**Product brief: wheeled inspection robot for substation yards**

**Who needs it, and why**
- Grid operators send people round outdoor substations to read meters and look for hot joints. They want a wheeled robot that patrols by itself and returns to its charging room.

**Patrol**
- 8 hours per charge, at an average 180 W from a 36 V supply
- At least 1 m/s on concrete and gravel
- Climb 15° ramps, and stand on them without power
- Turn round inside a 1 m circle without ploughing the gravel
- Pass a 750 mm gate, and straddle objects 80 mm high

**Seeing**
- Carry our zoom camera (0.42 kg), thermal camera (0.46 kg) and laser scanner (3.7 kg, 142 mm across, 190° view)
- Cameras at least 0.8 m up when level
- Look in every direction, from 25° down to 80° up, and hold aim within ±0.1°
- Stay below 1.25 m in every camera position

**Site**
- Outdoors, −20 to 50 °C, IP55
- The docks exist: two sprung plates 50 mm apart, 358 mm above the floor, on a head 200 mm wide that stands 100 mm proud

**People**
- It can be stopped by hand, and stops when it touches someone
- Four people can lift it: 100 kg at most
- It can be pushed with a flat battery
- Battery and electronics can be serviced without realigning the cameras

**Business**
- 150 a year
- Production cost up to €25,000 each; tooling for the whole product up to €40,000
- The maker is a small robot builder with its own machine and print shop. Its edge tumbler takes parts up to 300 mm.

# The design

**What the yard asks of the wheels**

I budget 80 kg, but the pieces add up to about 89 kg, so I size the drives for 89 kg, or 873 N. A 15° ramp takes 873 × sin 15° = 226 N, and gravel about 42 N more. On wheels of 280 mm that is 268 × 0.14 / 4 = 9.4 N·m each. The deck is rigid and has no springs, so on rough ground half the weight, 437 N, can stand on one wheel. With friction of 0.8 that wheel also sees 350 N sideways.

**Turning inside one metre**

Steering only the front wheels by 40°, on a 375 mm wheelbase, sweeps a circle of about 1.7 m. Skid steering turns on the spot, but drags all four tyres sideways with up to 0.8 × 873 = 700 N of friction, which ploughs the gravel. So each wheel is driven and steered by itself, 90° either way. At about 46° all four roll round the robot's middle. The farthest point is the end of the front safety edge, 436 mm out, so the circle is 872 mm.

The price is eight motors and a narrow belly. The belly pan tapers towards both ends, so that the wheels can swing across beside it.

**A motor inside each wheel**

Beside their wheels, the left and right gearmotors would meet under the robot's middle, so the front 62 mm of each lies inside a hollow stub axle. The wheel runs on two 60 × 78 × 10 bearings on that axle, and the gearbox carries torque only. It gives 15 N·m rated against 9.4. At 86 rpm the wheel rolls at 1.26 m/s. Spring-applied brakes of 17 N·m hold without power. Two of them alone give 2 × 17 / 0.14 = 243 N against the ramp's 226 N.

The axle hangs on a bent fork of 8 mm S355. Its weakest section is the screw row above the axle hole, with 33 mm of width left. The side force, 168 mm below, and the weight, 48 mm to the side, make 80 N·m there. Over 33 × 8² / 6 = 352 mm³ that is about 230 MPa against 355, without counting the axle's flange. That is a static sum; fatigue at the screw holes has to be worked out before release.

The kingpin stands over the tyre's middle, so steering only scrubs the tyre: 437 × 0.8 × 0.019 m = 6.6 N·m. The steering motor's 8 N·m becomes 13.7 through 28 and 48 teeth; I rate the axis at 12. Two taper roller bearings take the tilting load. The wheel's cable runs down the kingpin's 16 mm bore, and loose turns round the steering motor take up the twist.

**Battery low, head on a mast**

Eight hours at 180 W is 1,440 Wh. A 36 V, 50 Ah lithium iron phosphate pack holds 1,800 Wh and weighs 16 kg. It hangs through the deck between the axles, 196 mm above the floor, where it does most against tipping.

The shells could carry the head, but then each service would disturb its aim. Instead a sheet-metal mast on the 10 mm deck carries scanner and head, and the shells carry neither. The body has a slot in its top that runs back to the tail, so it lifts and draws off forward past the pan bearing with the head in place.

**Aiming without a brake**

Pan and tilt each have a copy of the same drive: a stepper, a 2:1 belt, and a single-start worm on a 60-tooth wheel, 120:1 in all. The worm's lead angle is atan(1/16) = 3.6°, shallow enough for friction to hold the head when power is off. A spur gearbox would need a brake.

The head weighs 5.3 kg, with its centre about 0.1 m from the tilt axis, so tilt needs about 5.2 N·m. The motor gives 0.33 × 120 × 0.35 = 14 N·m at full tilt speed. Pan needs about 1.5 N·m on a ramp and has 7.5. A tolerance ring slips at 16 N·m, before a push on the head harms the teeth. The encoders sit on the output shafts, so belt and worm play do not enter the reading. A slip ring lets pan turn endlessly.

**Shells for 150 a year**

Injection tools for a body half a metre wide, plus turret and head, would use up the tooling money. The body, tail cover and belly pan are therefore thermoformed in ASA, which needs one simple tool each. The body's skirt leans out 2 mm in 70 for draft. Turret, neck, nose and head shell are printed in ASA, with 3 mm walls and no tool. The wheels are sand-cast in A356, which needs only a pattern. Brackets and mast are laser-cut and bent. The deck, bulkhead, mast legs, hood and bumper exceed the tumbler's 300 mm, so a mill breaks their edges.

**Rain, sun and heat**

Foam strips close the seams. Two filtered fans blow 90 m³/h through the electronics room. That is 30 W per kelvin, so 110 W of losses and 50 W of sun warm the air by about 5 K. The head has its own fan. Its hood is a sunshade, 8 mm above a bright lid.

**Docking and stopping**

With fixed contacts, the whole robot would have to back right onto the plates. Mine ride on a slide with 60 mm of stroke, so the robot can stop short and the slide does the rest. Drawn in, they stand about 1 mm proud of the tail. The tail fins are 220 mm apart, and the 200 mm dock head enters between them.

Two stop buttons in series, on turret and tail, cut every drive and close the brakes. A safety edge on the bumper stops forward travel. Near obstacles the robot creeps at 0.2 m/s, and the edge has 12 mm of overtravel. A socket in the tail takes 24 V from outside to lift the brakes when the battery is flat.

**Building and reaching it**

Steering units go on the deck first, then battery, electronics, mast, head, wheels and shells. For service the wheels are steered across, the belly pan comes down between them, and the battery follows on its cradle. Four screws free the tail cover. After the turret halves, four more free the body, and the electronics lift out upward.

**Check against the brief**

- Eight hours: met on rated capacity, with 1,800 Wh for 1,440. The 180 W average is to be tested, and so is the run time at −20 °C, where the cells give less. Cold or aged, a pack down to 80% has nothing to spare; below that it needs warming or more cells.
- Speed: met, 1.26 m/s.
- Ramp, climbing and holding: met. I estimate that it tips forward at about 27°, so routes must stay within 15°.
- Turning circle: met as drawn, 872 mm. Gate: met as drawn, about 650 mm at the worst steering angle, with the wheels nearly across. Side edges as deep as the front one, 20 mm, make that at least 690 mm before their mounts and clearance, so the gate must be checked again with them.
- Straddling: met, 92 mm under the fork eyes and 137 mm under the bumper.
- Cameras and scanner: met. All three have their mounts, and the turret's slot leaves the scanner's 190° open.
- Camera height: met, about 945 mm. Overall height: met, 1,141 mm at the worst tilt.
- View: met. Tilt runs from −30° to 80°, whichever way the head looks. At 80° the head's tail hangs 125 mm below the tilt axis, which stands at 833 mm, so it passes at 708 mm over a turret roof that reaches 698 mm there. On a neck 45 mm lower, the head would have to look straight ahead above about 65°. The higher neck lifts about 7.5 kg and adds 0.4 kg, and with them the robot's centre of mass rises by about 6 mm, which costs about 0.4° against tipping.
- Aim: missed by my own estimate, and still to be tested. I estimate that the camera tray bends by ±0.075°, which the encoders do not see. The worm mesh has 0.06 mm of play at a radius of 30 mm, so a gust can swing the head by about 0.11° in pan. That alone exceeds 0.1°, so both worm blocks must be sprung towards their wheels, hard enough that a gust cannot open the mesh, and backed by a stop, so that a hard push slips the tolerance ring before the teeth part; the added friction has to be worked out against the motors' torque.
- IP55: to be tested; the foam seams are the weak point.
- Temperature: to be tested. At 50 °C in full sun I expect the pack at its 55 °C charging limit. That leaves no margin, so it needs cooling of its own or cells with a higher limit.
- Dock: plate spacing and height met. The slide has 0.4 mm of play on each side and may rub until its actuator is aligned by hand.
- Stopping by hand: met from behind only, as both buttons face the rear. A third must go on the front, in series with them.
- Stopping on touch: missed in part. Only the front has a safety edge, 416 mm wide on a 508 mm body, and its stopping distance is to be tested. Near anything behind, range sensors hold reversing to 0.05 m/s and 120 N, but nothing at the rear or the sides feels a touch. Safety edges must run all round, outside the turned wheels too, and stop travel in every direction; their reach and height have to be worked out against gate, dock, turning circle and the battery, which slides out under the side of the body.
- Mass and lifting: met, about 89 kg, though over my own budget. Three bow handles under the deck and the bumper give four people a grip.
- Pushing with a flat battery: open, as it takes 24 V from outside. I have to ask the buyer whether a crew can bring that; if not, the brakes need hand releases. The push needed to turn four 35:1 gearboxes is to be tested. Service without realigning: met.
- Cost: not costed. The €25,000 a robot, the €40,000 of tooling and the printing hours for 150 sets a year must all be worked out before release. Formed and printed shells, sand-cast wheels, bent sheet and one drive design for both pan and tilt serve it.

I have not yet drawn the sprung worm blocks, the all-round edges, the front stop button or a remedy for the hot pack into the model that follows. All four hold up its release, the edges first, because people will walk beside it.

design.py (build123d, millimetres) builds the pieces and their assembly, and ends with product, the parts list, where each made piece names the folder of its shop programs. Its other words: bodies: what moves as one, the first standing still; joins: how the copies of a body hold; joints: a tree, each at 0 in the pose drawn; couples: gears, screws, belts and cables; rolls: how it runs on the floor; cables: drawn only; order: each copy with the way it comes from, and how far; show: about six seconds of the product at work; along: threaded on before the wire is fixed; yearly: how many are made in a year; spec: the ratings, loads, sizes and flows of such a product; drives: what moves each axis; tools: tool points with their payload. Part 1 of 5:

FILE: design.py
import functools
import math

from build123d import *

# The front is -y and +x is the robot's left. Shells and chassis share the robot's frame, with the floor at z = 0.
# Turned pieces are lists of (diameter, z) or (diameter, z, chamfer); flat ones of (x, y) or (x, y, radius).

# ---------------------------------------------------------------- axes
WHEEL_D, TYRE_W, RIM_D, RIM_W = 280, 76, 194, 64
WHEELBASE, TRACK, FRONT_Y = 375, 364, -170
MID_Y, REAR_Y, AXLE_Z = FRONT_Y + WHEELBASE / 2, FRONT_Y + WHEELBASE, WHEEL_D / 2
STEER = 90  # each wheel steers that far either way, about the upright through its tyre
PAN_Y, TILT_Y, TILT_Z = 50, 60, 833
HEAD_UP, TILT_DOWN, TILT_UP = 2, 30, 80
STROKE, WIPE = 60, 56  # charging slide and wiper

# ---------------------------------------------------------------- standard parts
CLEAR = {3: 3.4, 4: 4.5, 5: 5.5, 6: 6.6}
PITCH = {3: 0.5, 4: 0.7, 5: 0.8, 6: 1, 8: 1.25, 12: 1, 16: 1, 20: 1, 22: 1.5, 45: 1.5}  # M12 and over are fine threads
CAP_HEAD = {3: (5.5, 2.5), 4: (7, 3), 5: (8.5, 4), 6: (10, 5)}  # ISO 4762: across, key
SUNK_HEAD = {3: (6.72, 2), 4: (8.96, 2.5), 5: (11.2, 3), 6: (13.44, 4)}  # ISO 10642: across, key
CIRCLIP = {12: (1, 11.5, 1.1, 3.3, 1.7), 25: (1.2, 23.9, 1.3, 4.4, 3), 28: (1.5, 26.6, 1.6, 4.7, 3.2), 30: (1.5, 28.6, 1.6, 5, 3.5),
           40: (1.75, 37.5, 1.85, 6, 4.4), 60: (2, 57, 2.15, 7.4, 5.8)}  # DIN 471: thick, groove, groove width, lug, back
KEY = {4: (2.5, 1.8, 4), 5: (3, 2.3, 5), 8: (4, 3.3, 7)}  # DIN 6885: depth in the shaft, in the hub, height
BEARING = {"698": (8, 19, 6), "6812": (60, 78, 10), "6906": (30, 47, 9), "6908": (40, 62, 12), "32004": (20, 42, 15), "32906": (30, 47, 12)}
INSERT_L, CLINCH_HOLE, STANDOFF_D, LEAD_IN, BOND = 8, 6.4, 4.2, 0.5, 0.1
SHAFT_FIT, BORE_FIT, SLIP_FIT = 0.01, -0.02, -0.02  # pressed bearing rings sit on k5 and in N7; gears slide on
SEAL_T, SEAL_GAP, ROOF_GAP = 8, 5.5, 5.8  # foam strips, free and squeezed


def grid(xs, ys):
    return [(x, y) for x in xs for y in ys]


def pair(x, y):
    return [(x, y), (-x, y)]


def circle(d, count=4, start=45):
    return [(d / 2 * math.cos(math.radians(start + 360 * k / count)), d / 2 * math.sin(math.radians(start + 360 * k / count))) for k in range(count)]


def mirrored(half):
    return [*half, *((-p[0], *p[1:]) for p in reversed(half) if p[0])]


def oblong(wide, high, radius):
    return mirrored([(wide / 2, -high / 2, radius), (wide / 2, high / 2, radius)])


def groove(d, z, fit=0):
    """The DIN 471 groove in a shaft of diameter d, from z upward."""
    return [(d + fit, z), (CIRCLIP[d][1], z), (CIRCLIP[d][1], z + CIRCLIP[d][2]), (d + fit, z + CIRCLIP[d][2])]


def bearing_seat(number):
    return round(BEARING[number][1] + BORE_FIT, 2)


def above(z):
    return Plane.XY.offset(z)


def below(z):
    return Plane((0, 0, z), x_dir=(1, 0, 0), z_dir=(0, 0, -1))


def ahead(y):
    return Plane.XZ.offset(-y)


def behind(y):
    return Plane((0, y, 0), x_dir=(-1, 0, 0), z_dir=(0, 1, 0))


def under(spots):
    """Spots (x, y) as they lie on a plane that looks down."""
    return [(x, -y) for x, y in spots]


# ---------------------------------------------------------------- skin: each facet is the plane through three corners
def flip(p):
    return (-p[0], p[1], p[2])


def across(a, b):
    return (a, b, flip(a if a[0] else b))


def level(z):
    return ((0, 0, z), (1, 0, z), (0, 1, z))


def station(y):
    return ((0, y, 0), (1, y, 0), (0, y, 1))


def beam(x):
    return ((x, 0, 0), (x, 1, 0), (x, 0, 1))


def facet(corners, inside):
    a, b, c = map(Vector, corners)
    normal = (b - a).cross(c - a).normalized()
    return Plane(a, z_dir=normal if normal.dot(a - Vector(inside)) > 0 else -normal)


def on_facet(corners, inside, x=None, y=None, z=None):
    """The plane of a facet, with its origin at the point that has the two coordinates given."""
    plane, given = facet(corners, inside), (x, y, z)
    normal, origin, free = tuple(plane.z_dir), tuple(plane.origin), given.index(None)
    rest = sum(normal[i] * (given[i] - origin[i]) for i in range(3) if i != free)
    point = [origin[i] - rest / normal[i] if i == free else given[i] for i in range(3)]
    return Plane(point, x_dir=plane.z_dir.cross(Vector(0, 0, -1)), z_dir=plane.z_dir)


def both_sides(plane):
    return [plane, Plane(flip(tuple(plane.origin)), x_dir=-Vector(flip(tuple(plane.x_dir))), z_dir=flip(tuple(plane.z_dir)))]


WALL = 3  # printed shells
BLUNT = 1  # their sharpest edges end that much short

# Body
SKIN, SKIN_OVER = 3, 0.05  # wall after forming, and what it may come out thicker
SKIRT_Z, TIP_Z, TOP_Z, IN_BODY, IN_FENDER = 292, 275, 499, (0, 0, 400), (200, -250, 380)
BROW_LOW, BROW_HIGH, NOSE_TOP = (138, -308, 406), (140, -295, 425), (0, -152, TOP_Z)
UPPER, WAIST, HIP, REAR_TOP, REAR_CREASE = (221, -50, 457), (252, -27, 362), (112, 190, TOP_Z), (191, 300, 460), (222, 302, 391)
SKIRT, REAR_SKIRT = (254, -27, SKIRT_Z), (224, 305, SKIRT_Z)  # the skirt leans out 1.5 degrees for draft
TIP, TIP_IN, TIP_TOP, TIP_LOW, ARCH = (221, -351, TIP_Z), (183, -354, TIP_Z), (143, -342, 358), (219, -322, 250), (224, -259, SKIRT_Z)
F_TOP, F_IN, PEAK, RIDGE, VALLEY = (231, -208, 462), (188, -213, 484), (241, -120, 476), (188, -122, TOP_Z), (165, -183, 483)
NOSE_X, NOSE_Y, NOSE_Z, NOSE_GAP = 138, -247, 330, 2
LIP, LIP_BACK = (NOSE_X, -347, 333), (NOSE_X, -291, 304)
NOSE_DECK, ROOF, TAIL = across(BROW_HIGH, NOSE_TOP), across(REAR_TOP, HIP), across(REAR_TOP, REAR_SKIRT)
FLANK, FENDER_SIDE, SHOULDER = (WAIST, SKIRT, REAR_CREASE), (WAIST, SKIRT, F_TOP), (UPPER, REAR_TOP, HIP)
FENDER_FRONT, FENDER_FACE, TIP_UNDER, TIP_INNER = (F_TOP, TIP, TIP_TOP), (TIP, TIP_IN, TIP_TOP), (TIP, TIP_IN, TIP_LOW), (LIP, TIP_IN, LIP_BACK)
PROW = [across(BROW_HIGH, TIP_TOP), across(TIP_TOP, TIP_IN), FENDER_FRONT, FENDER_FACE]
HULL = [*PROW, level(TOP_Z), NOSE_DECK, ROOF, TAIL, FLANK, FENDER_SIDE, SHOULDER, (UPPER, WAIST, REAR_TOP), (UPPER, WAIST, (155, *BROW_HIGH[1:]))]
FENDER = [*PROW, FENDER_SIDE, FLANK, (BROW_HIGH, F_IN, VALLEY), (F_IN, RIDGE, (150, -147, 490)), (F_TOP, PEAK, RIDGE),
          (RIDGE, PEAK, UPPER), (PEAK, UPPER, WAIST), level(TOP_Z), station(60)]
THROAT_X = 55.5  # the hatch runs out to the tail's seam, so that the shell draws off forward past the pan bearing with the head on
HATCH = mirrored([(42, -188, 12), (78, -158, 12), (78, -10, 4), (123, 2, 10), (123, 98, 10), (THROAT_X, 120, 12), (THROAT_X, 230, 12)])  # under the turret
TAIL_SEAM, SEAM_GAP = facet(across((1, 205, TOP_Z), (1, 288, SKIRT_Z)), IN_BODY), 1.5  # the tail comes off behind it
SEAM_FOAM, SEAM_SINK = 2.5, 0.3  # the stem of the seam's seal, free, and how far it lies under the skin
PORT_X, PORT_Z = 80, 430  # opening for the charging slide and the switches
FIN_TIP, FIN_TOP, FIN_LOW, FIN_X, IN_FIN = (186, 368, 326), (222, 300, 388), (200, 330, SKIRT_Z), 110, (170, 320, 330)
FIN_UNDER = across(FIN_TIP, FIN_LOW)
FIN = [(FIN_TOP, FIN_TIP, (224, 303, SKIRT_Z)), across(FIN_TOP, FIN_TIP), FIN_UNDER, level(SKIRT_Z), beam(FIN_X), beam(FIN_TOP[0] - 2), station(280)]
RANGER_D, RANGER_L, RANGER_BEZEL, PIT_SENSOR_D, LAMP_THREAD, ANTENNA_THREAD = 18, 18, 25, 10, 22, 12
TIP_RANGERS = both_sides(on_facet(FENDER_FACE, IN_FENDER, x=182, z=302))
PIT_SENSORS = [side for x in (194, 208) for side in both_sides(on_facet(TIP_UNDER, IN_FENDER, x=x, z=264))]
FIN_SENSORS = both_sides(on_facet(FIN_UNDER, IN_FIN, x=175, z=309))  # watch the ground behind the rear wheels
FIN_WAYS = both_sides(on_facet(TAIL, IN_BODY, x=175, z=342))
STATUS_LAMP, BEACON_H, DOME_H, DOME_THREAD = on_facet(NOSE_DECK, IN_BODY, x=0, y=-245), 13, 27, (45, 5)
ANTENNAS, ANTENNA_L, ANTENNA_LEAN = both_sides(on_facet(ROOF, IN_BODY, x=130, y=258)), 262, 13
ANTENNA_RING, ANTENNA_GROOVE = (13, 1.5), (17, 1.15)  # the O-ring under each base: bore, cord; its groove: across, deep

# Nose, chin and bumper
HEADLIGHTS, HEADLIGHT_D, HEADLIGHT_Y, LAMP_BODY, NOSE_RANGER = pair(58, 381), 42, -276, 30, (0, -351, 346)
APEX, CHIN, NECKING, B_CREASE = (0, -325, 326), (64, -300, 280), (51, -275, 234), (98, -329, 195)
CHIN_Z, CHIN_BACK, BUMPER_Z, EDGE_Z = 186, -170, 159, 137
CHIN_HEEL, CHIN_EAR, BUMPER_ROOM = (-262, 220), (20, 7), 5  # the bumper and its bracket spring back without touching the chin
B_FRONT, B_TIP = (110, -364, 161), (208, -346, 161)
APRON_T, EDGE_T, EDGE_LEAD_Z = 8, 20, 146  # the safety edge stands on the bumper's apron, 12 ahead of the fender tips
BUMPER_SLOPES = [across(B_CREASE, B_FRONT), (B_CREASE, B_FRONT, B_TIP), (B_CREASE, B_TIP, (B_TIP[0], B_CREASE[1], B_TIP[2]))]
BUMPER_PLAN = mirrored([B_FRONT[:2], B_TIP[:2], (B_TIP[0], B_CREASE[1])])

# Turret
TURRET_Z, IN_TURRET, LIDAR_Y, ROOF_HOLE = 716, (0, 0, 600), -112, 74
T_FRONT, T_CORNER, T_WIDE, T_REAR = (54, -196, 477), (108, -152, 497), (145, 71, 490), (112, 172, 497)
T_BROW, T_TEMPLE, T_SHOULDER, T_NAPE, COLLAR = (42, -196, 682), (88, -153, 680), (120, 44, 686), (92, 120, TURRET_Z), (46, -38, 706)
T_SIDE, T_FLANK, T_BACK, T_SEAM = (T_CORNER, T_WIDE, T_SHOULDER), (T_WIDE, T_SHOULDER, T_REAR), across(T_REAR, T_NAPE), across(T_WIDE, T_SHOULDER)
TOWER = [T_SIDE, T_FLANK, T_BACK, station(T_FRONT[1]), (T_FRONT, T_CORNER, T_BROW), across(T_BROW, COLLAR), (COLLAR, T_SHOULDER, T_TEMPLE), level(TURRET_Z)]
COLLAR_SIDES = [T_FLANK, T_BACK, station(COLLAR[1]), (COLLAR, T_SHOULDER, (45, -38, 737))]
SLOT_Z, SLOT_Y, SLOT_BEVEL = (571, 595, 636, 657), (-103, -76), 5
BEZEL_R, WINDOW_Z, WINDOW_END = (78, 70), (583, 648), -77
BADGE_D, BADGE_T, BADGE_Z, STOP_D = 58, 3, 532, 22
STOP_BUTTON = on_facet(T_BACK, IN_TURRET, x=0, z=640)
VENTS, VENT, VENT_MESH = pair(77, -127), (6, 36), (12, 44)  # under the brow, out of the rain
POCKET_SCREWS, POCKET_D, POCKET_SEAT = pair(120, 549), 9, 103  # the oval pockets in the flanks hold the screws of the rear half
TURRET_SCREWS, TURRET_LUG = grid((-113.5, 113.5), (514, 572)), 14  # the front half hangs on the mast's brace
FOOT_GAP, FOOT_SEAL, COLLAR_H = 3.5, 5, 2  # the wall stands on a foam strip, and a collar keeps rain out of the pan joint

# Neck and head, about the tilt axis
NECK_X, NECK_Z, NECK_FOOT, IN_NECK = 72, (719, 737), 82, (0, 50, 770)
NECK_SIDE = [(-94, NECK_Z[1] - TILT_Z), (-94, 14), (-45, 46), (35, 46), (57, 20), (55, NECK_Z[1] - TILT_Z)]
STRIP_T, STRIP_GAP = 2, 1.4  # thin foam between the neck's halves and behind the face plate, free and squeezed
NECK_FLOOR, NECK_LUG, FLOOR_HOLE, PIVOT_HOLE = 2.5, (TILT_Y + 12, TILT_Z + 36), 94, 56  # the halves close on a foam ring in each hole
NECK_COVER, NECK_COVER_T, NECK_OPENING, NECK_COVER_SCREWS = (92, 38), 2, (64, 24), grid((-41, 41), (-14, 14))  # the tilt worm is greased through it
NECK_COVER_AT = on_facet(across((1, -21, TILT_Z - 48), (1, -33.5, TILT_Z - 10)), IN_NECK, x=0, z=TILT_Z - 29)
IN_HEAD, FACE_Y, HEAD_TOP, CHEEK_Z, CHEEK_R, HOOD_T = (0, -50, 100), -187, 171, 19, 49, 2
VISOR, H_TOP, H_TAIL = (103, -256, HEAD_TOP), (103, 106, HEAD_TOP), (96, 148, 117)
H_CREASE, H_BACK, H_CHIN, JAW, H_NAPE = (124, FACE_Y, 106), (124, 62, 106), (110, FACE_Y, 38), (110, -115, 38), (115, CHEEK_R, 64)
H_ROOF_SIDE, H_SIDE, H_JAW = (VISOR, H_TOP, H_CREASE), (H_CREASE, H_BACK, H_CHIN), across(JAW, (100, -25, -43))
POCKET_X, POCKET_R, POCKET_Z = 75, 97, 67
EYES, PANE_D, PANE_T, PANE_BEVEL, APERTURE, HEAD_LAMP, HEAD_LAMP_D = pair(62, 106), 65, 3, 1, 58, (0, 66), 34
WELL, WELL_Z, ARM_SEAL_Z, LOOM_X = (100, 30), 40, (29, 39), 94.5  # each arm enters the head through a foam collar in a well
# The hood is a sunshield: air passes under its skirts and over a bright lid, which closes the cameras' room
HOOD_AIR, AIR_WAY, LEDGE_Z, LID_T = 4, (-145, 102), 155, 3
LID_Z, LID, LID_SCREWS = LEDGE_Z + 3, mirrored([(99, -175, 3), (99, 76, 3)]), [*pair(20, -170), *pair(70, 68)]
LID_OPENING = mirrored([(30, -159), (30, -168), (93, -168), (93, 56)])
HEAD_FAN = (60, 15, 50, 8)  # across, thick, screw spacing, filter; it lies flush in a well under the tail
HEAD_WELL = on_facet(across(H_BACK, H_TAIL), (0, 0, 140), x=0, y=97)
HEAD_OUTLET, HEAD_SLOT, HEAD_SLOTS, HEAD_PITCH = (0, -144), (40, 5), 14, 10  # the air leaves by a row of slots under the face
WIPER, WIPER_L, WIPER_T, WIPER_GAP, WIPER_SHAFT, WIPER_DROP = (-4, 146), 100, 12, 6, 4, 8
WIPER_NOSE = 15  # the motor is screwed in until its body hangs under the shaft, and a nut on the nose locks it there
BLADE_X, SADDLE, LEAF_T, LEAF_W, LEAF_SCREWS = 64, 4, 0.4, 10, grid((8, 15), (0,))
LEAF_FREE = 5.5  # the arm is bent so many degrees further than it sits, and presses the blade on with 1.5 N

# ---------------------------------------------------------------- chassis
DECK_Z, DECK_T = 324, 10
DECK_LOW = DECK_Z - DECK_T
DECK_CORNERS = [(223, -243), (244.5, -27), (215.5, 295.5)]  # one squeezed seal inside the body's skirt
DECK = mirrored([(*corner, 2) for corner in DECK_CORNERS])
BULKHEAD_Y, BULKHEAD_T, BULKHEAD_FOOT, BULKHEAD_SCREWS = -223, 2, 218, pair(190, -235)  # keeps the front wheels' spray from the electrics
BULKHEAD = mirrored([(225, DECK_Z + 5), (221.5, 437), (186, 469), (158, 453.5)])
GROMMET_HOLE, STATUS_WAY, DISTRIBUTORS, DISTRIBUTOR, DISTRIBUTOR_PITCH = 10, (-150, 425), pair(180, 392), (56, 22, 14), 18
LEAD_WAYS = [*((x, NOSE_RANGER[2]) for x, _ in HEADLIGHTS), NOSE_RANGER[::2], STATUS_WAY]
FAN, FANS = (80, 25, 71.5, 12), pair(68, 202)  # across, thick, screw spacing, filter; they blow in from under the tail
OUTLET_Z, OUTLET_SLOT, OUTLET_SLOTS, OUTLET_PITCH = 401, (76, 7), (3, 8), (80, 10)  # and out through the bulkhead, in the lee of the nose
HANDLE, HANDLES = (100, 35, 10), [(220, MID_Y, 90), (-220, MID_Y, 90), (0, 280, 0)]  # centres, height, bar; under the deck, and the bumper is the fourth grip
BELLY_Z, BELLY_WALL, BELLY_GAP, BELLY_PLAN = 190, 3, 2, ((150, 23), (44, 129))
BELLY_LEAN, BELLY_END_LEAN = 22, 3  # its ends stand upright, so that it passes between the wheels when they are steered across
BATTERY, CRADLE_T, CRADLE_W, STRAP_T, STRAP_W, PAD_T = (156, 182, 275), 3, 110, 2, 40, 3  # on the floor, the battery passes under the skirt
BATTERY_Z, CRADLE_Y, CRADLE_END = BELLY_Z + BELLY_WALL + CRADLE_T, BATTERY[1] / 2 + 1, 122
BATTERY_SOCKET, SOCKET_D, BATTERY_PLUG = (MID_Y - 37, 265), 30, (44, 40, 24)  # under the deck, where a hand reaches it
CRADLE_SCREWS, STRAP_SCREWS, BELLY_STUDS = grid((-40, 40), (MID_Y - 111, MID_Y + 111)), grid((0,), (MID_Y - 111, MID_Y + 111)), grid((-36, 36), (MID_Y - 60, MID_Y + 60))
BLOCK, BLOCK_HOLE, SHIM_T = (22, 30, 24), 13, 2  # bonded in a jig that holds the body by its roof; the shims are peeled until the turret stands true to the pan axis
BLOCKS = [side for corners, y in ((FENDER_SIDE, -110), (FLANK, 145)) for side in both_sides(on_facet(corners, IN_BODY, y=y, z=DECK_Z + SHIM_T))]
NOSE_SCREWS, CHIN_SCREWS, BRACKET_SCREWS, BUMPER_SCREWS = pair(92, -235), pair(76, -228), grid((-29, 29), (-214, -186)), grid((-80, -25, 25, 80), (-340,))
BRACKET_T, BRACKET_R, BRACKET_Y, EDGE_CABLE = 10, 20, -254, (-48, -188)
BRACKET_TOP, BRACKET_W, BRACKET_FOOT, BRACKET_ENDS = 80, 60, 184, (-175, -352)
LEG_T, LEG_X, LEG_W, LEG_FLANGE, LEG_HOLES = 4, 80, 80, 26, grid((18,), (-20, 20))
BRACE_T, BRACE_Y, BRACE_Z, BRACE_SCREWS = 2, PAN_Y + LEG_W / 2, (494, 552), grid((-99, 99), (503, 543))  # stops the mast from swaying sideways
MAST_Z, MAST_T, MAST_FRONT, LIDAR_SCREWS = 650, 5, -35, grid((-54, 54), (550, 620))
MAST_SCREWS = [(side * (LEG_X + x), PAN_Y + y) for side in (1, -1) for x, y in LEG_HOLES]
EAR, EAR_T, SOCKET_PITCH = 12, 2, 11  # each box has an ear at either end, screwed down from above: size, places
COMPUTER = ((114, 186, 54), [(170, MID_Y)])
SERVO_DRIVE = ((96, 30, 78), grid((150, -150), (MID_Y - 126, MID_Y + 126)))
CONTACTOR = ((56, 40, 52), [(-152, 86)])
CONVERTER = ((70, 56, 30), pair(48, -138))
NETWORK_BOX = ((90, 38, 64), pair(158, 265))
BOARD_T, STANDOFF_L = 1.6, 20
POWER_BOARD, POWER_AT, POWER_HOLES = (110, 146), (-170, -14), grid((-50, 50), (-68, 68))
HEAD_BOARD, HEAD_BOARD_AT, HEAD_BOARD_HOLES = (150, 50), (0, -194), grid((-70, 70), (-20, 20))
POWER_PLUGS = {name: (x, -54 + 12 * k) for x, names in ((42, ("supply", "computer", "lidar", "radio", "switch", "fan", "release", "stop", "pan-tilt", "actuator")),
                                                        (-42, ("control", "left light", "right light", "status", "nose", "left fender", "right fender", "coil", "edge", "drives")))
               for k, name in enumerate(names)} | {"left tail": (-14, 65), "right tail": (12, 65), "rescue": (-20, 52), "tail stop": (22, 52)}
HEAD_BOARD_PLUGS = {"supply": (-57, 18), "pan": (-38, 18), "tilt": (-8, 18), "head": (16, 18), "encoder": (36, 18), "computer": (53, 18)}
BOARD_SCREWS = [(x + u, y + v) for (x, y), spots in ((POWER_AT, POWER_HOLES), (HEAD_BOARD_AT, HEAD_BOARD_HOLES)) for u, v in spots]

# Charging slide: a sleeve that stays in the panel's seal over the whole stroke. The dock's two plates are sprung.
SLIDE_Z, SLEEVE, SLEEVE_WALL, SLEEVE_R, SLEEVE_PLAY = 358, (80, 40, 120), 2, 4, 0.4
GUIDE, GUIDE_Y, GUIDE_SCREWS = (112, 30), 240, pair(48, 255)
CARRIER_Y, CARRIER_T, CARRIER_PLUG, CONTACT_X, NUT_T, LUG_T, LUG_RISE = 280, 16, 12, 25, 5.2, 1, 11
ACTUATOR_Y, ACTUATOR_STUD, ANCHOR_T, ANCHOR_SCREWS = 150, 12, 4, pair(22, 168)
PANEL_T, PANEL_GAP, PANEL_X, PANEL_FOOT, PANEL_SCREWS = 3, 5, 111, 272, pair(102, 281)
PANEL = on_facet(TAIL, IN_BODY, x=0, z=SLIDE_Z).offset(-SKIN - PANEL_GAP)  # its outer face
TAIL_SCREWS, TAIL_STANDOFF, SWITCH_L, SWITCH_ROW, TAIL_RANGERS = grid((-100, 100), (-13, 67)), 7.1, 40, 48, pair(61, 0)
FITTINGS = {"service": (66, 16), "main": (38, 12), "stop": (0, STOP_D), "release": (-38, 16), "fuse": (-66, 12)}  # place in the row, thread
CONTACT = [(0, -30), (6, -30, 0.8), (6, 0), (18, 0), (18, 8, 2), (0, 8)]

# ---------------------------------------------------------------- steering, about the kingpin
FORK_T, FORK_W, FORK_R, FORK_Z, FORK_X, FORK_EYE, FORK_HOLE = 8, 72, 18, 294, -44, 96, 64
FORK_SCREWS, AXLE_SCREWS, CABLE_SLOT, KINGPIN_BORE = circle(42), circle(78), (8, 16), 16
CLIP_Z = 245  # a P-clip holds the wheel's cable on the fork
MOTOR_SOCKET, WHEEL_PLUG = (29, -62), (15, 36)  # the plug stands on the motor behind the fork, and passes the kingpin's bore
GEAR_M, GEAR_TEETH, PINION_TEETH, GEAR_Z, BACKLASH = 1.25, 48, 28, (348, 360), 0.1
STEER_X = -GEAR_M * (GEAR_TEETH + PINION_TEETH) / 2
# Two taper roller bearings stand back to back; the nut sets them without play.
SEAL_Z, LOWER_Z, COVER_Z, UPPER_Z, COVER_TOP, STEER_MOTOR_Z, KINGPIN_TOP = 316, DECK_Z, 362, 365, 378, 368, 390
GEAR_HUB_Z, NUT_Z, GEAR_SEAT, GEAR_KEY, GEAR_KEY_Z = LOWER_Z + BEARING["32906"][2], UPPER_Z + BEARING["32004"][2], 28, (8, 18), 349
STOP_PIN, STOP_R, STOP_Z, STOP_SLOT = (6, 16), 24, 340, (8, STEER + 2)  # a pin in the gear meets the ends of a slot in the housing
KINGPIN = [(KINGPIN_BORE, FORK_Z - 5, 0.5), (19.7, FORK_Z - 5, 0.5), (19.7, FORK_Z), (54, FORK_Z, 0.5), (54, 314, 1), (35, 314), (35, LOWER_Z, 0.5), (30 + SHAFT_FIT, LOWER_Z),
           (30 + SHAFT_FIT, GEAR_HUB_Z - 0.5, 0.5), (GEAR_SEAT + SLIP_FIT, GEAR_HUB_Z - 0.5), *groove(GEAR_SEAT, GEAR_Z[1] + 0.1, SLIP_FIT), (GEAR_SEAT + SLIP_FIT, UPPER_Z - 1, 0.5),
           (20 + SLIP_FIT, UPPER_Z - 1), (20 + SLIP_FIT, KINGPIN_TOP, 0.8), (KINGPIN_BORE, KINGPIN_TOP, 0.5)]
CAGE_ROOM = (34, GEAR_HUB_Z + 3)  # the gear's hub is stepped down to clear the lower bearing's cage
STEERING_GEAR = [(GEAR_SEAT, GEAR_HUB_Z, 0.5), (CAGE_ROOM[0], GEAR_HUB_Z, 0.3), CAGE_ROOM, (40, CAGE_ROOM[1], 0.5), (40, GEAR_Z[0]),
                 (GEAR_M * (GEAR_TEETH + 2), GEAR_Z[0], 0.5), (GEAR_M * (GEAR_TEETH + 2), GEAR_Z[1], 0.5), (GEAR_SEAT, GEAR_Z[1], 0.5)]
PINION_BORE, PINION_KEY, PINION_Z, PINION_TOP = 12, (4, 18), (345, GEAR_Z[1]), 365
STEERING_PINION = [(PINION_BORE, PINION_Z[0], 0.5), (GEAR_M * (PINION_TEETH + 2), PINION_Z[0], 0.5), (GEAR_M * (PINION_TEETH + 2), PINION_Z[1], 0.5), (21, PINION_Z[1]), (21, PINION_TOP, 0.5), (PINION_BORE, PINION_TOP, 0.5)]
CASE = [(37, -37, 10), (37, 37, 10), (-76, 37, 10), (-76, -37, 10)]
CASE_PILOT, CASE_SCREWS, CASE_DOWELS, DOWEL_D, DOWEL_L = 56, grid((27, -66), (-27, 27)), grid((-36,), (-30, 30)), 4, 12
GEAR_ROOM, PINION_ROOM, STEER_PILOT = 66, 42, 25
STEER_MOTOR_SCREWS = [(STEER_X + x, y) for x, y in circle(35)]

# ---------------------------------------------------------------- wheel, along its axle from the tyre's middle
HUB_D, HUB_Z, WHEEL_BEARINGS, SPOKES, WEB_Z, SPOKE_W, WINDOW_R = 100, (-35, 18), (-26, 2), 8, (0, 14), 13, (56, 86)
TREAD_BLOCKS, TREAD_DEPTH, TREAD_GROOVE, TREAD_RIB = 44, 3, 3, 11
GEARBOX_Z, GEARBOX_PILOT, GEARBOX_SCREWS, WHEEL_SHAFT, WHEEL_KEY, FLANGE_SCREWS = 12, 26, circle(40), 14, (5, 22), circle(88)
STUB_AXLE = [(52.4, FORK_X - 6, 0.5), (FORK_HOLE - 0.3, FORK_X - 6, 0.5), (FORK_HOLE - 0.3, FORK_X), (92, FORK_X, 0.5), (92, -36, 0.5), (65, -36), (65, WHEEL_BEARINGS[0], 0.8),
             (60, WHEEL_BEARINGS[0]), *groove(60, GEARBOX_Z + 0.1), (60, 20, 0.8), (GEARBOX_PILOT, 20, 0.5), (GEARBOX_PILOT, GEARBOX_Z, 0.5), (52.4, GEARBOX_Z)]
WHEEL = [(80, HUB_Z[0], 0.8), (HUB_D - 2, HUB_Z[0]), (HUB_D, WEB_Z[0], 3), (180, WEB_Z[0], 3), (183, -RIM_W / 2), (RIM_D, -RIM_W / 2, 1), (RIM_D, RIM_W / 2, 1), (182, RIM_W / 2), (180, WEB_Z[1], 3),
         (HUB_D + 4, WEB_Z[1], 2), (HUB_D, HUB_Z[1]), (bearing_seat("6812"), HUB_Z[1], 0.8), (bearing_seat("6812"), WHEEL_BEARINGS[0]), (74, WHEEL_BEARINGS[0]), (74, -27), (80, -27)]
WHEEL_SPACER = [(73, -16, 0.3), (77.9, -16, 0.5), (77.9, WHEEL_BEARINGS[1], 0.5), (73, WHEEL_BEARINGS[1], 0.3)]
CAP_D, CAP_Z, CAP_SEAT, FLANGE_TOP = 46, 43, 30, 26
FLANGE_HUB, FLANGE_HUB_Z, FLANGE_ROOM, WHEEL_KEY_Z = 24, 16, (73, 21.5), 27.3
DRIVE_FLANGE = [(FLANGE_ROOM[0], 12.2, 0.3), (77.92, 12.2, 0.5), (77.92, HUB_Z[1]), (HUB_D - 1, HUB_Z[1], 0.5), (HUB_D - 1, FLANGE_TOP, 1), (76, FLANGE_TOP), (64, 38), (52, CAP_Z), (CAP_SEAT, CAP_Z, 0.3),
                (CAP_SEAT, 39), (WHEEL_SHAFT, 39, 0.3), (WHEEL_SHAFT, FLANGE_HUB_Z, 0.5), (FLANGE_ROOM[0], FLANGE_HUB_Z)]
HUB_CAP = [(0, 39.5), (CAP_SEAT + 0.07, 39.5, 0.4), (CAP_SEAT + 0.07, CAP_Z), (CAP_D, CAP_Z), (CAP_D, CAP_Z + 3, 1), (0, CAP_Z + 3)]

# ---------------------------------------------------------------- pan and tilt drives: z runs along the axis from the face that carries the worm block
WORM_M, WORM_D, WHEEL_TEETH, WORM_Z, WORM_L, WORM_PLAY = 1, 16, 60, 15, 24, 0.03
WORM_X, WORM_LEAD, WORM_ANGLE = (WORM_M * WHEEL_TEETH + WORM_D) / 2, math.pi * WORM_M, math.degrees(math.atan(WORM_M / WORM_D))
WHEEL_Z, SHAFT_END, ENCODER_Z, ENCODER_SEAT, READER_SCREWS = (7, 10, 20), 24, 3, 30, pair(7, 43)
WORM_SEAT, RING_SEAT = 25, 26.5  # a tolerance ring drives the shaft and slips at 16 N m, before a push on the head harms the teeth; the encoder, on the shaft, keeps the aim
WORM_WHEEL = [(WORM_SEAT, WHEEL_Z[0], 0.3), (35, WHEEL_Z[0], 0.5), (35, WHEEL_Z[1]), (WORM_M * (WHEEL_TEETH + 3), WHEEL_Z[1], 0.4), (WORM_M * (WHEEL_TEETH + 3), WHEEL_Z[2], 0.4),
              (RING_SEAT, WHEEL_Z[2], 0.3), (RING_SEAT, WHEEL_Z[1]), (WORM_SEAT, WHEEL_Z[1])]
WORM_BLOCK, BLOCK_X, WORM_ROOM, WORM_BEARINGS = (36, 54, 30), 26, (50, 19, 4), (-25, 20)
WORM_SHIM, BLOCK_DOWELS = 1, grid((56,), (-21, 0))  # the shim is chosen to leave no end float; the dowels set the centre distance
BLOCK_SCREWS, PLATE_SCREWS, PLATE_T, PULLEY_Y = grid((56,), (-9, 9)), grid((56,), (7, 23)), 3, 31
WORM = [(0, WORM_BEARINGS[0]), (8 + SHAFT_FIT / 2, WORM_BEARINGS[0], 0.5), (8 + SHAFT_FIT / 2, -19), (11, -19, 0.3), (11, -WORM_L / 2, 0.8), (WORM_D + 2 * WORM_M, -WORM_L / 2, 1), (WORM_D + 2 * WORM_M, WORM_L / 2, 1), (11, WORM_L / 2, 0.8),
        (11, WORM_BEARINGS[1], 0.3), (8 + SHAFT_FIT / 2, WORM_BEARINGS[1]), (8 + SHAFT_FIT / 2, 27), (8 + SLIP_FIT, 28), (8 + SLIP_FIT, 47, 0.5), (0, 47)]
WORM_FLAT = (PULLEY_Y, PULLEY_Y + 8, 3.5)
BELT_PITCH, BELT_TEETH, BELT_W, PULLEYS, BELT_SPAN = 2, 79, 6, (20, 40), 48.58  # GT2
STEPPER_Z, STEPPER_PILOT, STEPPER_L = WORM_Z + BELT_SPAN, 22, 48  # NEMA 17
STEPPER_SCREWS = grid((WORM_X - 15.5, WORM_X + 15.5), (STEPPER_Z - 15.5, STEPPER_Z + 15.5))
WHEEL_SEAT = [(ENCODER_SEAT, WHEEL_Z[0], 0.5), (WORM_SEAT + SLIP_FIT, WHEEL_Z[0]), *groove(WORM_SEAT, WHEEL_Z[2] + 0.1, SLIP_FIT), (WORM_SEAT + SLIP_FIT, SHAFT_END, 0.8)]
PAN_BEARINGS, PAN_CLIP, PAN_SEAL, PAN_PILOT, PAN_D, PAN_FLANGE, PAN_SCREWS = (-14, -50), -52.1, -62, 72, 88, 104, circle(94)
PAN_STEP = MAST_Z - (TURRET_Z - WALL - ROOF_GAP)  # carries the foam ring under the turret's roof
PAN_HOUSING = [(62, PAN_SEAL, 0.8), (PAN_PILOT, PAN_SEAL, 1), (PAN_PILOT, PAN_STEP), (PAN_D, PAN_STEP), (PAN_D, -15), (PAN_FLANGE, -15, 0.5), (PAN_FLANGE, -MAST_T, 0.5), (PAN_PILOT - 0.03, -MAST_T), (PAN_PILOT - 0.03, -0.2, 0.5), (57, -0.2, 0.3), (57, -2), (62, -2),
               (62, PAN_CLIP + 2), (65, PAN_CLIP + 2), (65, PAN_CLIP - 0.15), (62, PAN_CLIP - 0.15)]
PAN_SPACER = [(57, -38, 0.3), (61.9, -38, 0.5), (61.9, PAN_BEARINGS[0], 0.5), (57, PAN_BEARINGS[0], 0.3)]
YOKE_Z, YOKE_PILOT, RING_SCREWS, RING_Z = (722, 730, 732), 44, circle(33, 3, 60), -76
YOKE_SCREWS = [circle(56, 1, 69 + 67 * k)[0] for k in range(4)]  # behind and beside the tilt drive, where a straight driver reaches them
PAN_SPINDLE = [(23, RING_Z, 0.5), (YOKE_PILOT - 0.04, RING_Z, 0.5), (YOKE_PILOT - 0.04, MAST_Z - YOKE_Z[0]), (66, MAST_Z - YOKE_Z[0], 0.5), (66, -64, 0.5), (45, -64), (45, PAN_BEARINGS[1], 0.8), (40 + SHAFT_FIT, PAN_BEARINGS[1]),
               *groove(40, -1.9, SHAFT_FIT), (40 + SHAFT_FIT, ENCODER_Z, 0.8), (ENCODER_SEAT, ENCODER_Z), *WHEEL_SEAT, (14, SHAFT_END, 0.5), (14, -32), (23, -32)]
STAY_T, STAY_Z, STAY_SCREWS, STEM_D, STEM_Z = 2, 30, grid((-46,), (-9, 9)), 12, 37
UPRIGHT_X, UPRIGHT_T, UPRIGHT_R, FOOT_SCREWS, COVER_SCREWS = 50, 19, 32, (-20, 20), grid((-26, 26), (47,))  # below the cheeks, so that the neck opens with the head on
TILT_BEARING, ARM_X, ARM_T, ARM_R, ARM_PILOT, ARM_SCREWS = -11, 80, 8, 28, 24, circle(41)
ARM_Z, IDLE_END, IDLE_BORE, LOOM_D = UPRIGHT_X - ARM_X, 3, 18, 7
TRUNNION = [(ARM_PILOT - 0.04, ARM_Z - 6, 0.5), (ARM_PILOT - 0.04, ARM_Z), (50, ARM_Z, 0.5), (50, ARM_Z + 6, 0.5), (35, ARM_Z + 6), (35, TILT_BEARING, 0.5), (30, TILT_BEARING), *groove(30, -1.9)]
DRIVE_TRUNNION = [(0, ARM_Z - 6), *TRUNNION, *WHEEL_SEAT, (0, SHAFT_END)]
IDLE_TRUNNION = [(IDLE_BORE, ARM_Z - 6, 0.8), *TRUNNION, (30, IDLE_END, 0.8), (IDLE_BORE, IDLE_END, 1)]
TRAY_Z, TRAY_T, FACE_T = POCKET_Z + WALL, 6, 10
TRAY_ARM_SCREWS, TRAY_SHELL_SCREWS, CAMERA_SCREWS = grid((-ARM_X - ARM_T / 2, ARM_X + ARM_T / 2), (-16, 16)), pair(86, -46), (-150, -110)
CHEEK_SCREWS, FACE_SCREWS, HOOD_FRONT, HOOD_REAR = grid((88,), (-68, 38)), [*pair(111, 106), *pair(104, 72)], pair(80, FACE_Y + FACE_T / 2), pair(80, 92)

# ---------------------------------------------------------------- frames
CORNERS = [Pos(side * TRACK / 2, y) * Rot(0, 0, 90 - 90 * side) for y in (FRONT_Y, REAR_Y) for side in (1, -1)]
AXLES = [corner * Pos(0, 0, AXLE_Z) * Rot(0, 90, 0) for corner in CORNERS]
PAN = Plane((0, PAN_Y, MAST_Z), x_dir=(0, -1, 0), z_dir=(0, 0, -1)).location
TILT = Plane((-UPRIGHT_X, TILT_Y, TILT_Z), x_dir=(0, -1, 0), z_dir=(1, 0, 0)).location
IDLE = Plane((UPRIGHT_X, TILT_Y, TILT_Z), x_dir=(0, 1, 0), z_dir=(-1, 0, 0)).location
HEAD = Pos(0, TILT_Y, TILT_Z) * Rot(-HEAD_UP, 0, 0)
TRUNNIONS = [TILT * Rot(0, 0, -HEAD_UP), IDLE * Rot(0, 0, HEAD_UP)]
DRIVES = [PAN, TILT]
SOCKET_AT = Plane((-MOTOR_SOCKET[0], 0, MOTOR_SOCKET[1]), z_dir=(-1, 0, 0))
SEAM = on_facet(T_SEAM, IN_TURRET, x=0, z=TURRET_Z)
HANDLE_AT = [Pos(x, y, DECK_LOW) * Rot(0, 0, turn) for x, y, turn in HANDLES]
BLOCK_PLACES = [Pos(p.origin - p.z_dir * (SKIN + BOND)) * Pos(0, 0, p.z_dir.Z * (SKIN + BOND)) * Rot(0, 0, math.degrees(math.atan2(p.z_dir.Y, p.z_dir.X))) for p in BLOCKS]


# ================================================================ features
def outline(corners):
    """A polygon; a corner with a third number is rounded to that radius."""
    with BuildSketch() as shape:
        Polygon(*[c[:2] for c in corners], align=None)
        for x, y, radius in (c for c in corners if len(c) > 2):
            fillet(shape.vertices().sort_by_distance((x, y, 0))[0], radius)
    return shape.sketch


def prism(plane, shape, depth, mode=Mode.ADD, both=False):
    extrude(plane * (outline(shape) if isinstance(shape, list) else shape), amount=depth, dir=plane.z_dir, both=both, mode=mode)


def block(xs, ys, zs, mode=Mode.ADD):
    with Locations((sum(xs) / 2, sum(ys) / 2, sum(zs) / 2)):
        Box(*(abs(b - a) for a, b in (xs, ys, zs)), mode=mode)


def half_section(profile):
    """The corners (radius, z) of a turned profile, with its chamfers."""
    points, corners = [Vector(p[0] / 2, p[1]) for p in profile], []
    for k, (point, given) in enumerate(zip(points, profile)):
        neighbours = (points[k - 1], points[(k + 1) % len(points)])
        corners += [point + (n - point).normalized() * given[2] for n in neighbours] if len(given) > 2 else [point]
    return [(c.X, c.Y) for c in corners]


def turned(profile, mode=Mode.ADD):
    revolve(Plane.XZ * outline(half_section(profile)), Axis.Z, mode=mode)


def on(plane, spots):
    return [plane.location * Pos(*spot) for spot in spots]


def studs(plane, spots, d, height):
    with Locations(*on(plane, spots)):
        Cylinder(d / 2, height, align=(Align.CENTER, Align.CENTER, Align.MIN))


def holes(plane, spots, d, depth, lead=0):
    """Holes into the face that lies on plane; lead is the chamfer at their mouths."""
    with Locations(*on(plane, spots)):
        Cylinder(d / 2, depth, align=(Align.CENTER, Align.CENTER, Align.MAX), mode=Mode.SUBTRACT)
        if lead:
            Cone(d / 2, d / 2 + lead, lead, align=(Align.CENTER, Align.CENTER, Align.MAX), mode=Mode.SUBTRACT)


def tapped(plane, spots, m, depth):
    holes(plane, spots, m, depth)
    holes(plane, spots, round(m - PITCH[m], 1), depth + 2.5 * PITCH[m])


def countersunk(plane, spots, m, depth):
    holes(plane, spots, CLEAR[m], depth, (SUNK_HEAD[m][0] - CLEAR[m]) / 2)


def insert_holes(plane, spots, m=4):
    holes(plane, spots, m + 1, INSERT_L + 2)


def keyseat(d, key, z, mode=Mode.SUBTRACT):
    """A DIN 6885 A key, or its seat, on the +x side of a shaft."""
    with BuildSketch() as slot:
        SlotOverall(key[1], key[0], rotation=90)
    prism(Plane((d / 2 - KEY[key[0]][0], 0, z), x_dir=(0, 1, 0), z_dir=(1, 0, 0)), slot.sketch, KEY[key[0]][2], mode)


def keyway(d, width, zs):
    block((0, d / 2 + KEY[width][1]), (-width / 2, width / 2), zs, Mode.SUBTRACT)


def bent(middle, thick, radius):
    """The section of a strip that is folded along the corners of its middle line."""
    points, left, right = [Vector(*p) for p in middle], [], []
    ways = [(b - a).normalized() for a, b in zip(points, points[1:])]
    for point, come, go in zip(points, [ways[0], *ways], [*ways, ways[-1]]):
        side, turn = Vector(-come.Y - go.Y, come.X + go.X) * (thick / 2 / (1 + come.dot(go))), come.cross(go).Z
        for face, sign in ((left, 1), (right, -1)):
            corner = point + side * sign
            face.append((corner.X, corner.Y, radius + thick * (turn * sign < 0)) if abs(turn) > 1e-6 else (corner.X, corner.Y))
    return left + right[::-1]


def gear_outline(module, teeth, backlash, addendum=1):
    """Involute teeth of 20 degrees, with a tooth on +x."""
    pitch, pressure = module * teeth / 2, math.radians(20)
    base, root, tip = pitch * math.cos(pressure), pitch - 1.25 * module, pitch + addendum * module
    foot = max(base, root + 0.35 * module)

    def flank(r):
        roll = math.acos(base / r)
        return (math.pi * module / 2 - backlash) / (2 * pitch) + math.tan(pressure) - pressure - math.tan(roll) + roll

    half = [(root, flank(foot) + 0.25 * module / root), *((r, flank(r)) for r in (foot, (foot + tip) / 2, tip))]
    tooth = [(r, -a) for r, a in half] + half[::-1]
    points = [(r * math.cos(a + 2 * math.pi * k / teeth), r * math.sin(a + 2 * math.pi * k / teeth), 0) for k in range(teeth) for r, a in tooth]
    edges = []
    for k in range(0, len(points), 8):
        p = [*points[k:k + 8], points[(k + 8) % len(points)]]
        edges += [Edge.make_line(*p[0:2]), Edge.make_three_point_arc(*p[1:4]), Edge.make_line(*p[3:5]), Edge.make_three_point_arc(*p[4:7]), Edge.make_line(*p[6:8]), Edge.make_line(*p[7:9])]
    return Face(Wire(edges))


def faceted(facets, inside, wall=0, ends=(), both=True):
    """The solid within the facets and their mirror images. With a wall it is the room inside."""
    with BuildPart() as form:
        with Locations(inside):
            Box(1500, 1500, 1500)
        for corners, inset in [*((f, wall) for f in facets), *((f, 0) for f in ends)]:
            plane = facet(corners, inside)
            for side in both_sides(plane) if both and abs(plane.z_dir.X) > 1e-6 else [plane]:
                split(bisect_by=side.offset(-inset), keep=Keep.BOTTOM)
    return form.part


def fan_screws(fan):
    return grid(*[(-fan[2] / 2, fan[2] / 2)] * 2)


def other_hand(part):
    return part.mirror(Plane.YZ)


# ================================================================ body
@functools.cache
def body_form(wall=0, bottom=TIP_Z):
    with BuildPart() as form:
        add(faceted(HULL, IN_BODY, wall, [level(bottom)]))
        if wall:  # the sheet doesn't draw sharp into the tail's corners
            fillet([edge for edge in form.faces().sort_by(Axis.Y)[-1].edges() if edge.center().Z > bottom], 1.5)
        fender = faceted(FENDER, IN_FENDER, wall, [level(bottom), beam(100)], both=False)
        add([fender, other_hand(fender)])
    return form.part


def body_notches():
    """What is routed from the rim: the wheel arches and the nose's notch."""
    arch_y = ARCH[1] + (TIP_LOW[1] - ARCH[1]) * (SKIRT_Z - TIP_Z) / (SKIRT_Z - TIP_LOW[2])
    return [(arch_y, TIP_Z), ARCH[1:], (400, SKIRT_Z), (400, TIP_Z)], mirrored([(TIP_IN[0], TIP_Z), (NOSE_X, LIP[2]), (NOSE_X, BROW_LOW[2])])


@functools.cache
def body_skin():
    with BuildPart() as skin:
        add(body_form())
        add(body_form(SKIN, TIP_Z - 5), mode=Mode.SUBTRACT)
    return skin.part


@functools.cache
def make_body():
    arches, nose = body_notches()
    with BuildPart() as body:
        add(body_skin())
        split(bisect_by=TAIL_SEAM.offset(-SEAM_GAP / 2), keep=Keep.BOTTOM)
        prism(Plane.YZ, arches, 300, Mode.SUBTRACT, both=True)
        prism(ahead(ARCH[1]), nose, 120, Mode.SUBTRACT)
        prism(above(TOP_Z - 40), HATCH, 50, Mode.SUBTRACT)
        for planes, d in ((TIP_RANGERS, RANGER_D + 0.25), ([STATUS_LAMP], LAMP_THREAD + 0.5)):
            for plane in planes:
                holes(plane.offset(1), [(0, 0)], d, SKIN + 2)
    return body.part

def make_tail_cover():
    foot = Plane(on_facet(TAIL, IN_BODY, x=0, z=SKIRT_Z).origin, x_dir=(-1, 0, 0), z_dir=TAIL_SEAM.z_dir)  # trimmed square to the seam
    with BuildPart() as cover:
        add(body_skin())
        split(bisect_by=TAIL_SEAM.offset(SEAM_GAP / 2), keep=Keep.TOP)
        prism(foot, mirrored([(300, -50), (300, 0)]), 50, Mode.SUBTRACT, both=True)
        prism(on_facet(TAIL, IN_BODY, x=0, z=PORT_Z), mirrored([(PORT_X, -150), (PORT_X, 0, 10)]), 2 * SKIN, Mode.SUBTRACT, both=True)
        holes(PANEL.offset(PANEL_GAP + SKIN), TAIL_SCREWS, CLEAR[5], SKIN)
        for planes, d in ((ANTENNAS, ANTENNA_THREAD + 0.5), (FIN_WAYS, GROMMET_HOLE)):
            for plane in planes:
                holes(plane.offset(1), [(0, 0)], d, SKIN + 2)
    return cover.part


@functools.cache
def make_fender_tip():
    """Closes the underside of the fender and carries the pothole sensors."""
    sides, back = [FENDER_SIDE, *PROW], across(ARCH, TIP_LOW)
    floor, inside = [TIP_UNDER, TIP_INNER, level(TIP_LOW[2]), back], (200, -325, 280)
    edge = [Vector(p) + (0.5, 0, 0) for p in (LIP, LIP_BACK, Vector(LIP) - facet(TIP_INNER, inside).z_dir * WALL)]
    corner = [Vector(TIP) + (-5, 3, 0), Vector(TIP) + (-2, 7, 0), Vector(F_TOP) + (-5, 3, 0)]  # clears the formed corner
    with BuildPart() as tip:
        add(faceted(PROW, (200, -325, 265), 1.2, [FENDER_SIDE, *floor, level(TIP_Z - 1.4 * BOND), station(LIP_BACK[1] + 3)], both=False))
        add(faceted(sides, inside, SKIN + 0.3, [*floor, edge, corner, level(LIP[2]), station(LIP_BACK[1])], both=False))
        add(faceted([TIP_UNDER, TIP_INNER, back], inside, WALL + 1, [level(TIP_LOW[2] + 8), level(400), beam(TIP_LOW[0] - 4), station(-360), station(-280)], both=False)
            & faceted(sides, inside, SKIN + BOND + WALL, both=False), mode=Mode.SUBTRACT)
        add(faceted([TIP_INNER], inside, WALL, both=False) & faceted([level(TIP_Z + 7)], IN_FENDER), mode=Mode.SUBTRACT)
        for plane in PIT_SENSORS[::2]:
            holes(plane, [(0, 0)], PIT_SENSOR_D + 0.2, 30)
    return tip.part


def make_right_fender_tip():
    with BuildPart() as tip:
        add(other_hand(make_fender_tip()))
    return tip.part


@functools.cache
def make_tail_fin():
    with BuildPart() as fin:
        add(faceted(FIN, IN_FIN, both=False))
        add(faceted(FIN, IN_FIN, WALL + 1, both=False), mode=Mode.SUBTRACT)
        split(bisect_by=facet(TAIL, IN_BODY).offset(BOND))
        holes(FIN_SENSORS[0], [(0, 0)], PIT_SENSOR_D + 0.2, WALL + 2)
    return fin.part


def make_right_tail_fin():
    with BuildPart() as fin:
        add(other_hand(make_tail_fin()))
    return fin.part


def make_body_block():
    deep, wide, high = BLOCK
    lean = (SKIRT[0] - WAIST[0]) / (WAIST[2] - SKIRT[2])
    with BuildPart() as piece:
        prism(Plane.XZ, [(0, 0), (-lean * high, high), (-8, high), (-deep, 13), (-deep, 0)], wide / 2, both=True)
        insert_holes(below(0), [(-BLOCK_HOLE, 0)], 5)
    return piece.part


def make_nose():
    half, roof, back = NOSE_X - NOSE_GAP, BROW_LOW[2] - NOSE_GAP, NOSE_Y + WALL
    floor_z = HEADLIGHTS[0][1] - 31
    with BuildPart() as nose:
        prism(Plane.YZ, [(back, NOSE_Z), (back, roof), (BROW_LOW[1] - 2, roof), TIP_TOP[1:], LIP[1:], (LIP[1], NOSE_Z)], half, both=True)
        prism(Plane.YZ, [(NOSE_Y, floor_z), (NOSE_Y, roof - WALL), (LIP[1], roof - WALL), (LIP[1], LIP[2] + 1)], half - WALL, Mode.SUBTRACT, both=True)
        studs(ahead(NOSE_Y), HEADLIGHTS, HEADLIGHT_D - 4, NOSE_Y - HEADLIGHT_Y)
        holes(ahead(HEADLIGHT_Y), HEADLIGHTS, LAMP_BODY + 0.2, back - HEADLIGHT_Y)
        holes(ahead(LIP[1]), HEADLIGHTS, HEADLIGHT_D + 0.4, HEADLIGHT_Y - LIP[1])
        with Locations(ahead(NOSE_Y).location * Pos(0, NOSE_RANGER[2])):
            Cone(8, RANGER_BEZEL / 2 + 2, NOSE_Y - NOSE_RANGER[1], align=(Align.CENTER, Align.CENTER, Align.MIN))
        holes(ahead(NOSE_RANGER[1]), [NOSE_RANGER[::2]], RANGER_D + 0.5, RANGER_L + 2)
        holes(ahead(NOSE_RANGER[1]), [NOSE_RANGER[::2]], 8, back - NOSE_RANGER[1])
        for x, y in NOSE_SCREWS:  # feet
            block((x - 10, x + 10), (back, y + 8), (DECK_Z + BULKHEAD_T, floor_z))
        insert_holes(below(DECK_Z + BULKHEAD_T), under(NOSE_SCREWS))
    return nose.part


def chin_form(wall=0):
    top, back, past = NOSE_Z - 0.6, NOSE_Y + WALL - 0.5, 5 * bool(wall)
    lip, keel_side = (NOSE_X - NOSE_GAP, LIP[1] + 2, NOSE_Z), (CHIN, NECKING, (44, -200, NECKING[2]))
    edge = ((0, APEX[1] - BLUNT, 0), (0, APEX[1] - BLUNT, top), (lip[0], lip[1] + 2 * BLUNT, top))
    with BuildPart() as form:
        add(faceted([across(APEX, CHIN), keel_side], (0, -250, 260), wall, [level(top + past), level(CHIN_Z - past), station(CHIN_BACK + past), station(edge[0][1])]))
        jowl = faceted([(APEX, CHIN, lip), (lip, CHIN, (104, -262, 290)), station(back), beam(lip[0]), level(CHIN[2])], (60, -280, 315), wall, [level(top + past), beam(0), edge], both=False)
        add([jowl, other_hand(jowl)])
        add(faceted([across(B_CREASE, NECKING), (B_CREASE, NECKING, (40, -262, B_CREASE[2])), station(B_CREASE[1] + BUMPER_ROOM), beam(B_CREASE[0] - 7)], (0, -300, 195), wall, [level(CHIN_Z - past), station(-250)]))
    return form.part


def make_chin():
    (heel_y, heel_z), (long, thick) = CHIN_HEEL, CHIN_EAR
    with BuildPart() as chin:
        add(chin_form())
        for x, y in CHIN_SCREWS:  # ears, screwed to the deck from below
            block((0, x + math.copysign(7, x)), (y - long / 2, y + long / 2), (DECK_LOW - thick, DECK_LOW))
        add(chin_form(WALL), mode=Mode.SUBTRACT)
        block((-150, 150), (NOSE_Y + WALL - 0.5, 0), (DECK_LOW, 400), Mode.SUBTRACT)
        prism(Plane.YZ, [(heel_y, CHIN_Z), (CHIN_BACK, CHIN_Z), (CHIN_BACK, heel_z), (heel_y, heel_z - 16)], 60, Mode.SUBTRACT, both=True)  # so that it slides on past the bumper's bracket
        block((-BRACKET_W / 2 - 3, BRACKET_W / 2 + 3), (BRACKET_Y - BRACKET_T / 2 - BUMPER_ROOM, CHIN_BACK), (CHIN_Z, NECKING[2]), Mode.SUBTRACT)
        holes(above(DECK_LOW), CHIN_SCREWS, CLEAR[4], thick)
    return chin.part


def along_bumper(front, back):
    """A band in plan, from that far ahead of the bumper's edge to that far behind it."""
    edge = BUMPER_PLAN[:2]
    return mirrored([*((x, y - front) for x, y in edge), *((x, y + back) for x, y in reversed(edge))])


def make_bumper():
    with BuildPart() as bumper:
        prism(above(BUMPER_Z), BUMPER_PLAN, B_CREASE[2] - 1 - BUMPER_Z)
        add(faceted(BUMPER_SLOPES, (0, -340, 165)), mode=Mode.INTERSECT)
        prism(above(EDGE_Z), along_bumper(0, APRON_T), BUMPER_Z - EDGE_Z)
        holes(ahead(B_FRONT[1]), [(0, EDGE_LEAD_Z)], CLEAR[4], APRON_T)  # for the edge's lead
        tapped(below(BUMPER_Z), under(BUMPER_SCREWS), 6, 13)
    return bumper.part


# ================================================================ turret
def horseshoe(section, back):
    """A cone of (radius, z) about the lidar's axis, whose sides run on straight that far back."""
    (_, low), (_, high) = section
    with BuildPart() as form:
        revolve(Plane.XZ * outline([(0, low), *section, (0, high)]), Axis.Z, -180)
        prism(behind(0), mirrored(section), back)
    return form.part


@functools.cache
def turret_form(wall=0):
    low, lower, upper, high = SLOT_Z
    slope = (BEZEL_R[0] - BEZEL_R[1]) / (high - low)
    slot = [level(low), level(high), station(SLOT_Y[1]), across((1, SLOT_Y[0], low), (1, SLOT_Y[1], lower)), across((1, SLOT_Y[0], high), (1, SLOT_Y[1], upper))]
    with BuildPart() as form:
        add(faceted(TOWER, IN_TURRET, wall, [level(450 - wall)]))
        add(faceted([T_SIDE, *COLLAR_SIDES, level(TURRET_Z)], (0, 50, 690), wall, [level(670)]))
        add(faceted(slot, (0, -150, 610), -wall), mode=Mode.SUBTRACT)
        rim = [edge for edge in form.edges() if edge.center().X and all(low - wall - 1 < v.Z < high + wall + 1 for v in edge.vertices())]
        chamfer([*rim, *(edge for edge in form.edges().group_by(Axis.Y)[0].filter_by(Axis.X) if low - wall - 1 < edge.center().Z < high + wall + 1)], SLOT_BEVEL - 0.6 * wall)
        add(Pos(0, LIDAR_Y) * horseshoe([(BEZEL_R[0] - wall + slope * 5, low - 5), (BEZEL_R[1] - wall - slope * 5, high + 5)], SLOT_Y[1] + 5 - LIDAR_Y))
    return form.part


def turret_seat(high=0):
    """The body under the turret, raised by that much."""
    return faceted([level(TOP_Z), NOSE_DECK, SHOULDER, ROOF], IN_BODY, -high)


def apron_form(half, short=0):
    """Over the hatch's throat, from the turret's back to the tail's seam."""
    return faceted([beam(half), station(T_REAR[1] - 20)], (0, 180, TOP_Z)).split(TAIL_SEAM.offset(-SEAM_GAP / 2 - short), Keep.BOTTOM)


@functools.cache
def turret_shell():
    with BuildPart() as shell:
        add(turret_form())
        with BuildPart(mode=Mode.SUBTRACT):
            add(turret_form(WALL))
            add(turret_seat(FOOT_GAP + WALL) - faceted(TOWER, IN_TURRET, FOOT_SEAL + 1), mode=Mode.SUBTRACT)  # leaves a foot as wide as the seal
        add(turret_seat(FOOT_GAP), mode=Mode.SUBTRACT)
        studs(above(TURRET_Z), [(0, PAN_Y)], ROOF_HOLE + 7, COLLAR_H)
        holes(above(TURRET_Z + COLLAR_H), [(0, PAN_Y)], ROOF_HOLE, COLLAR_H + WALL)
    return shell.part
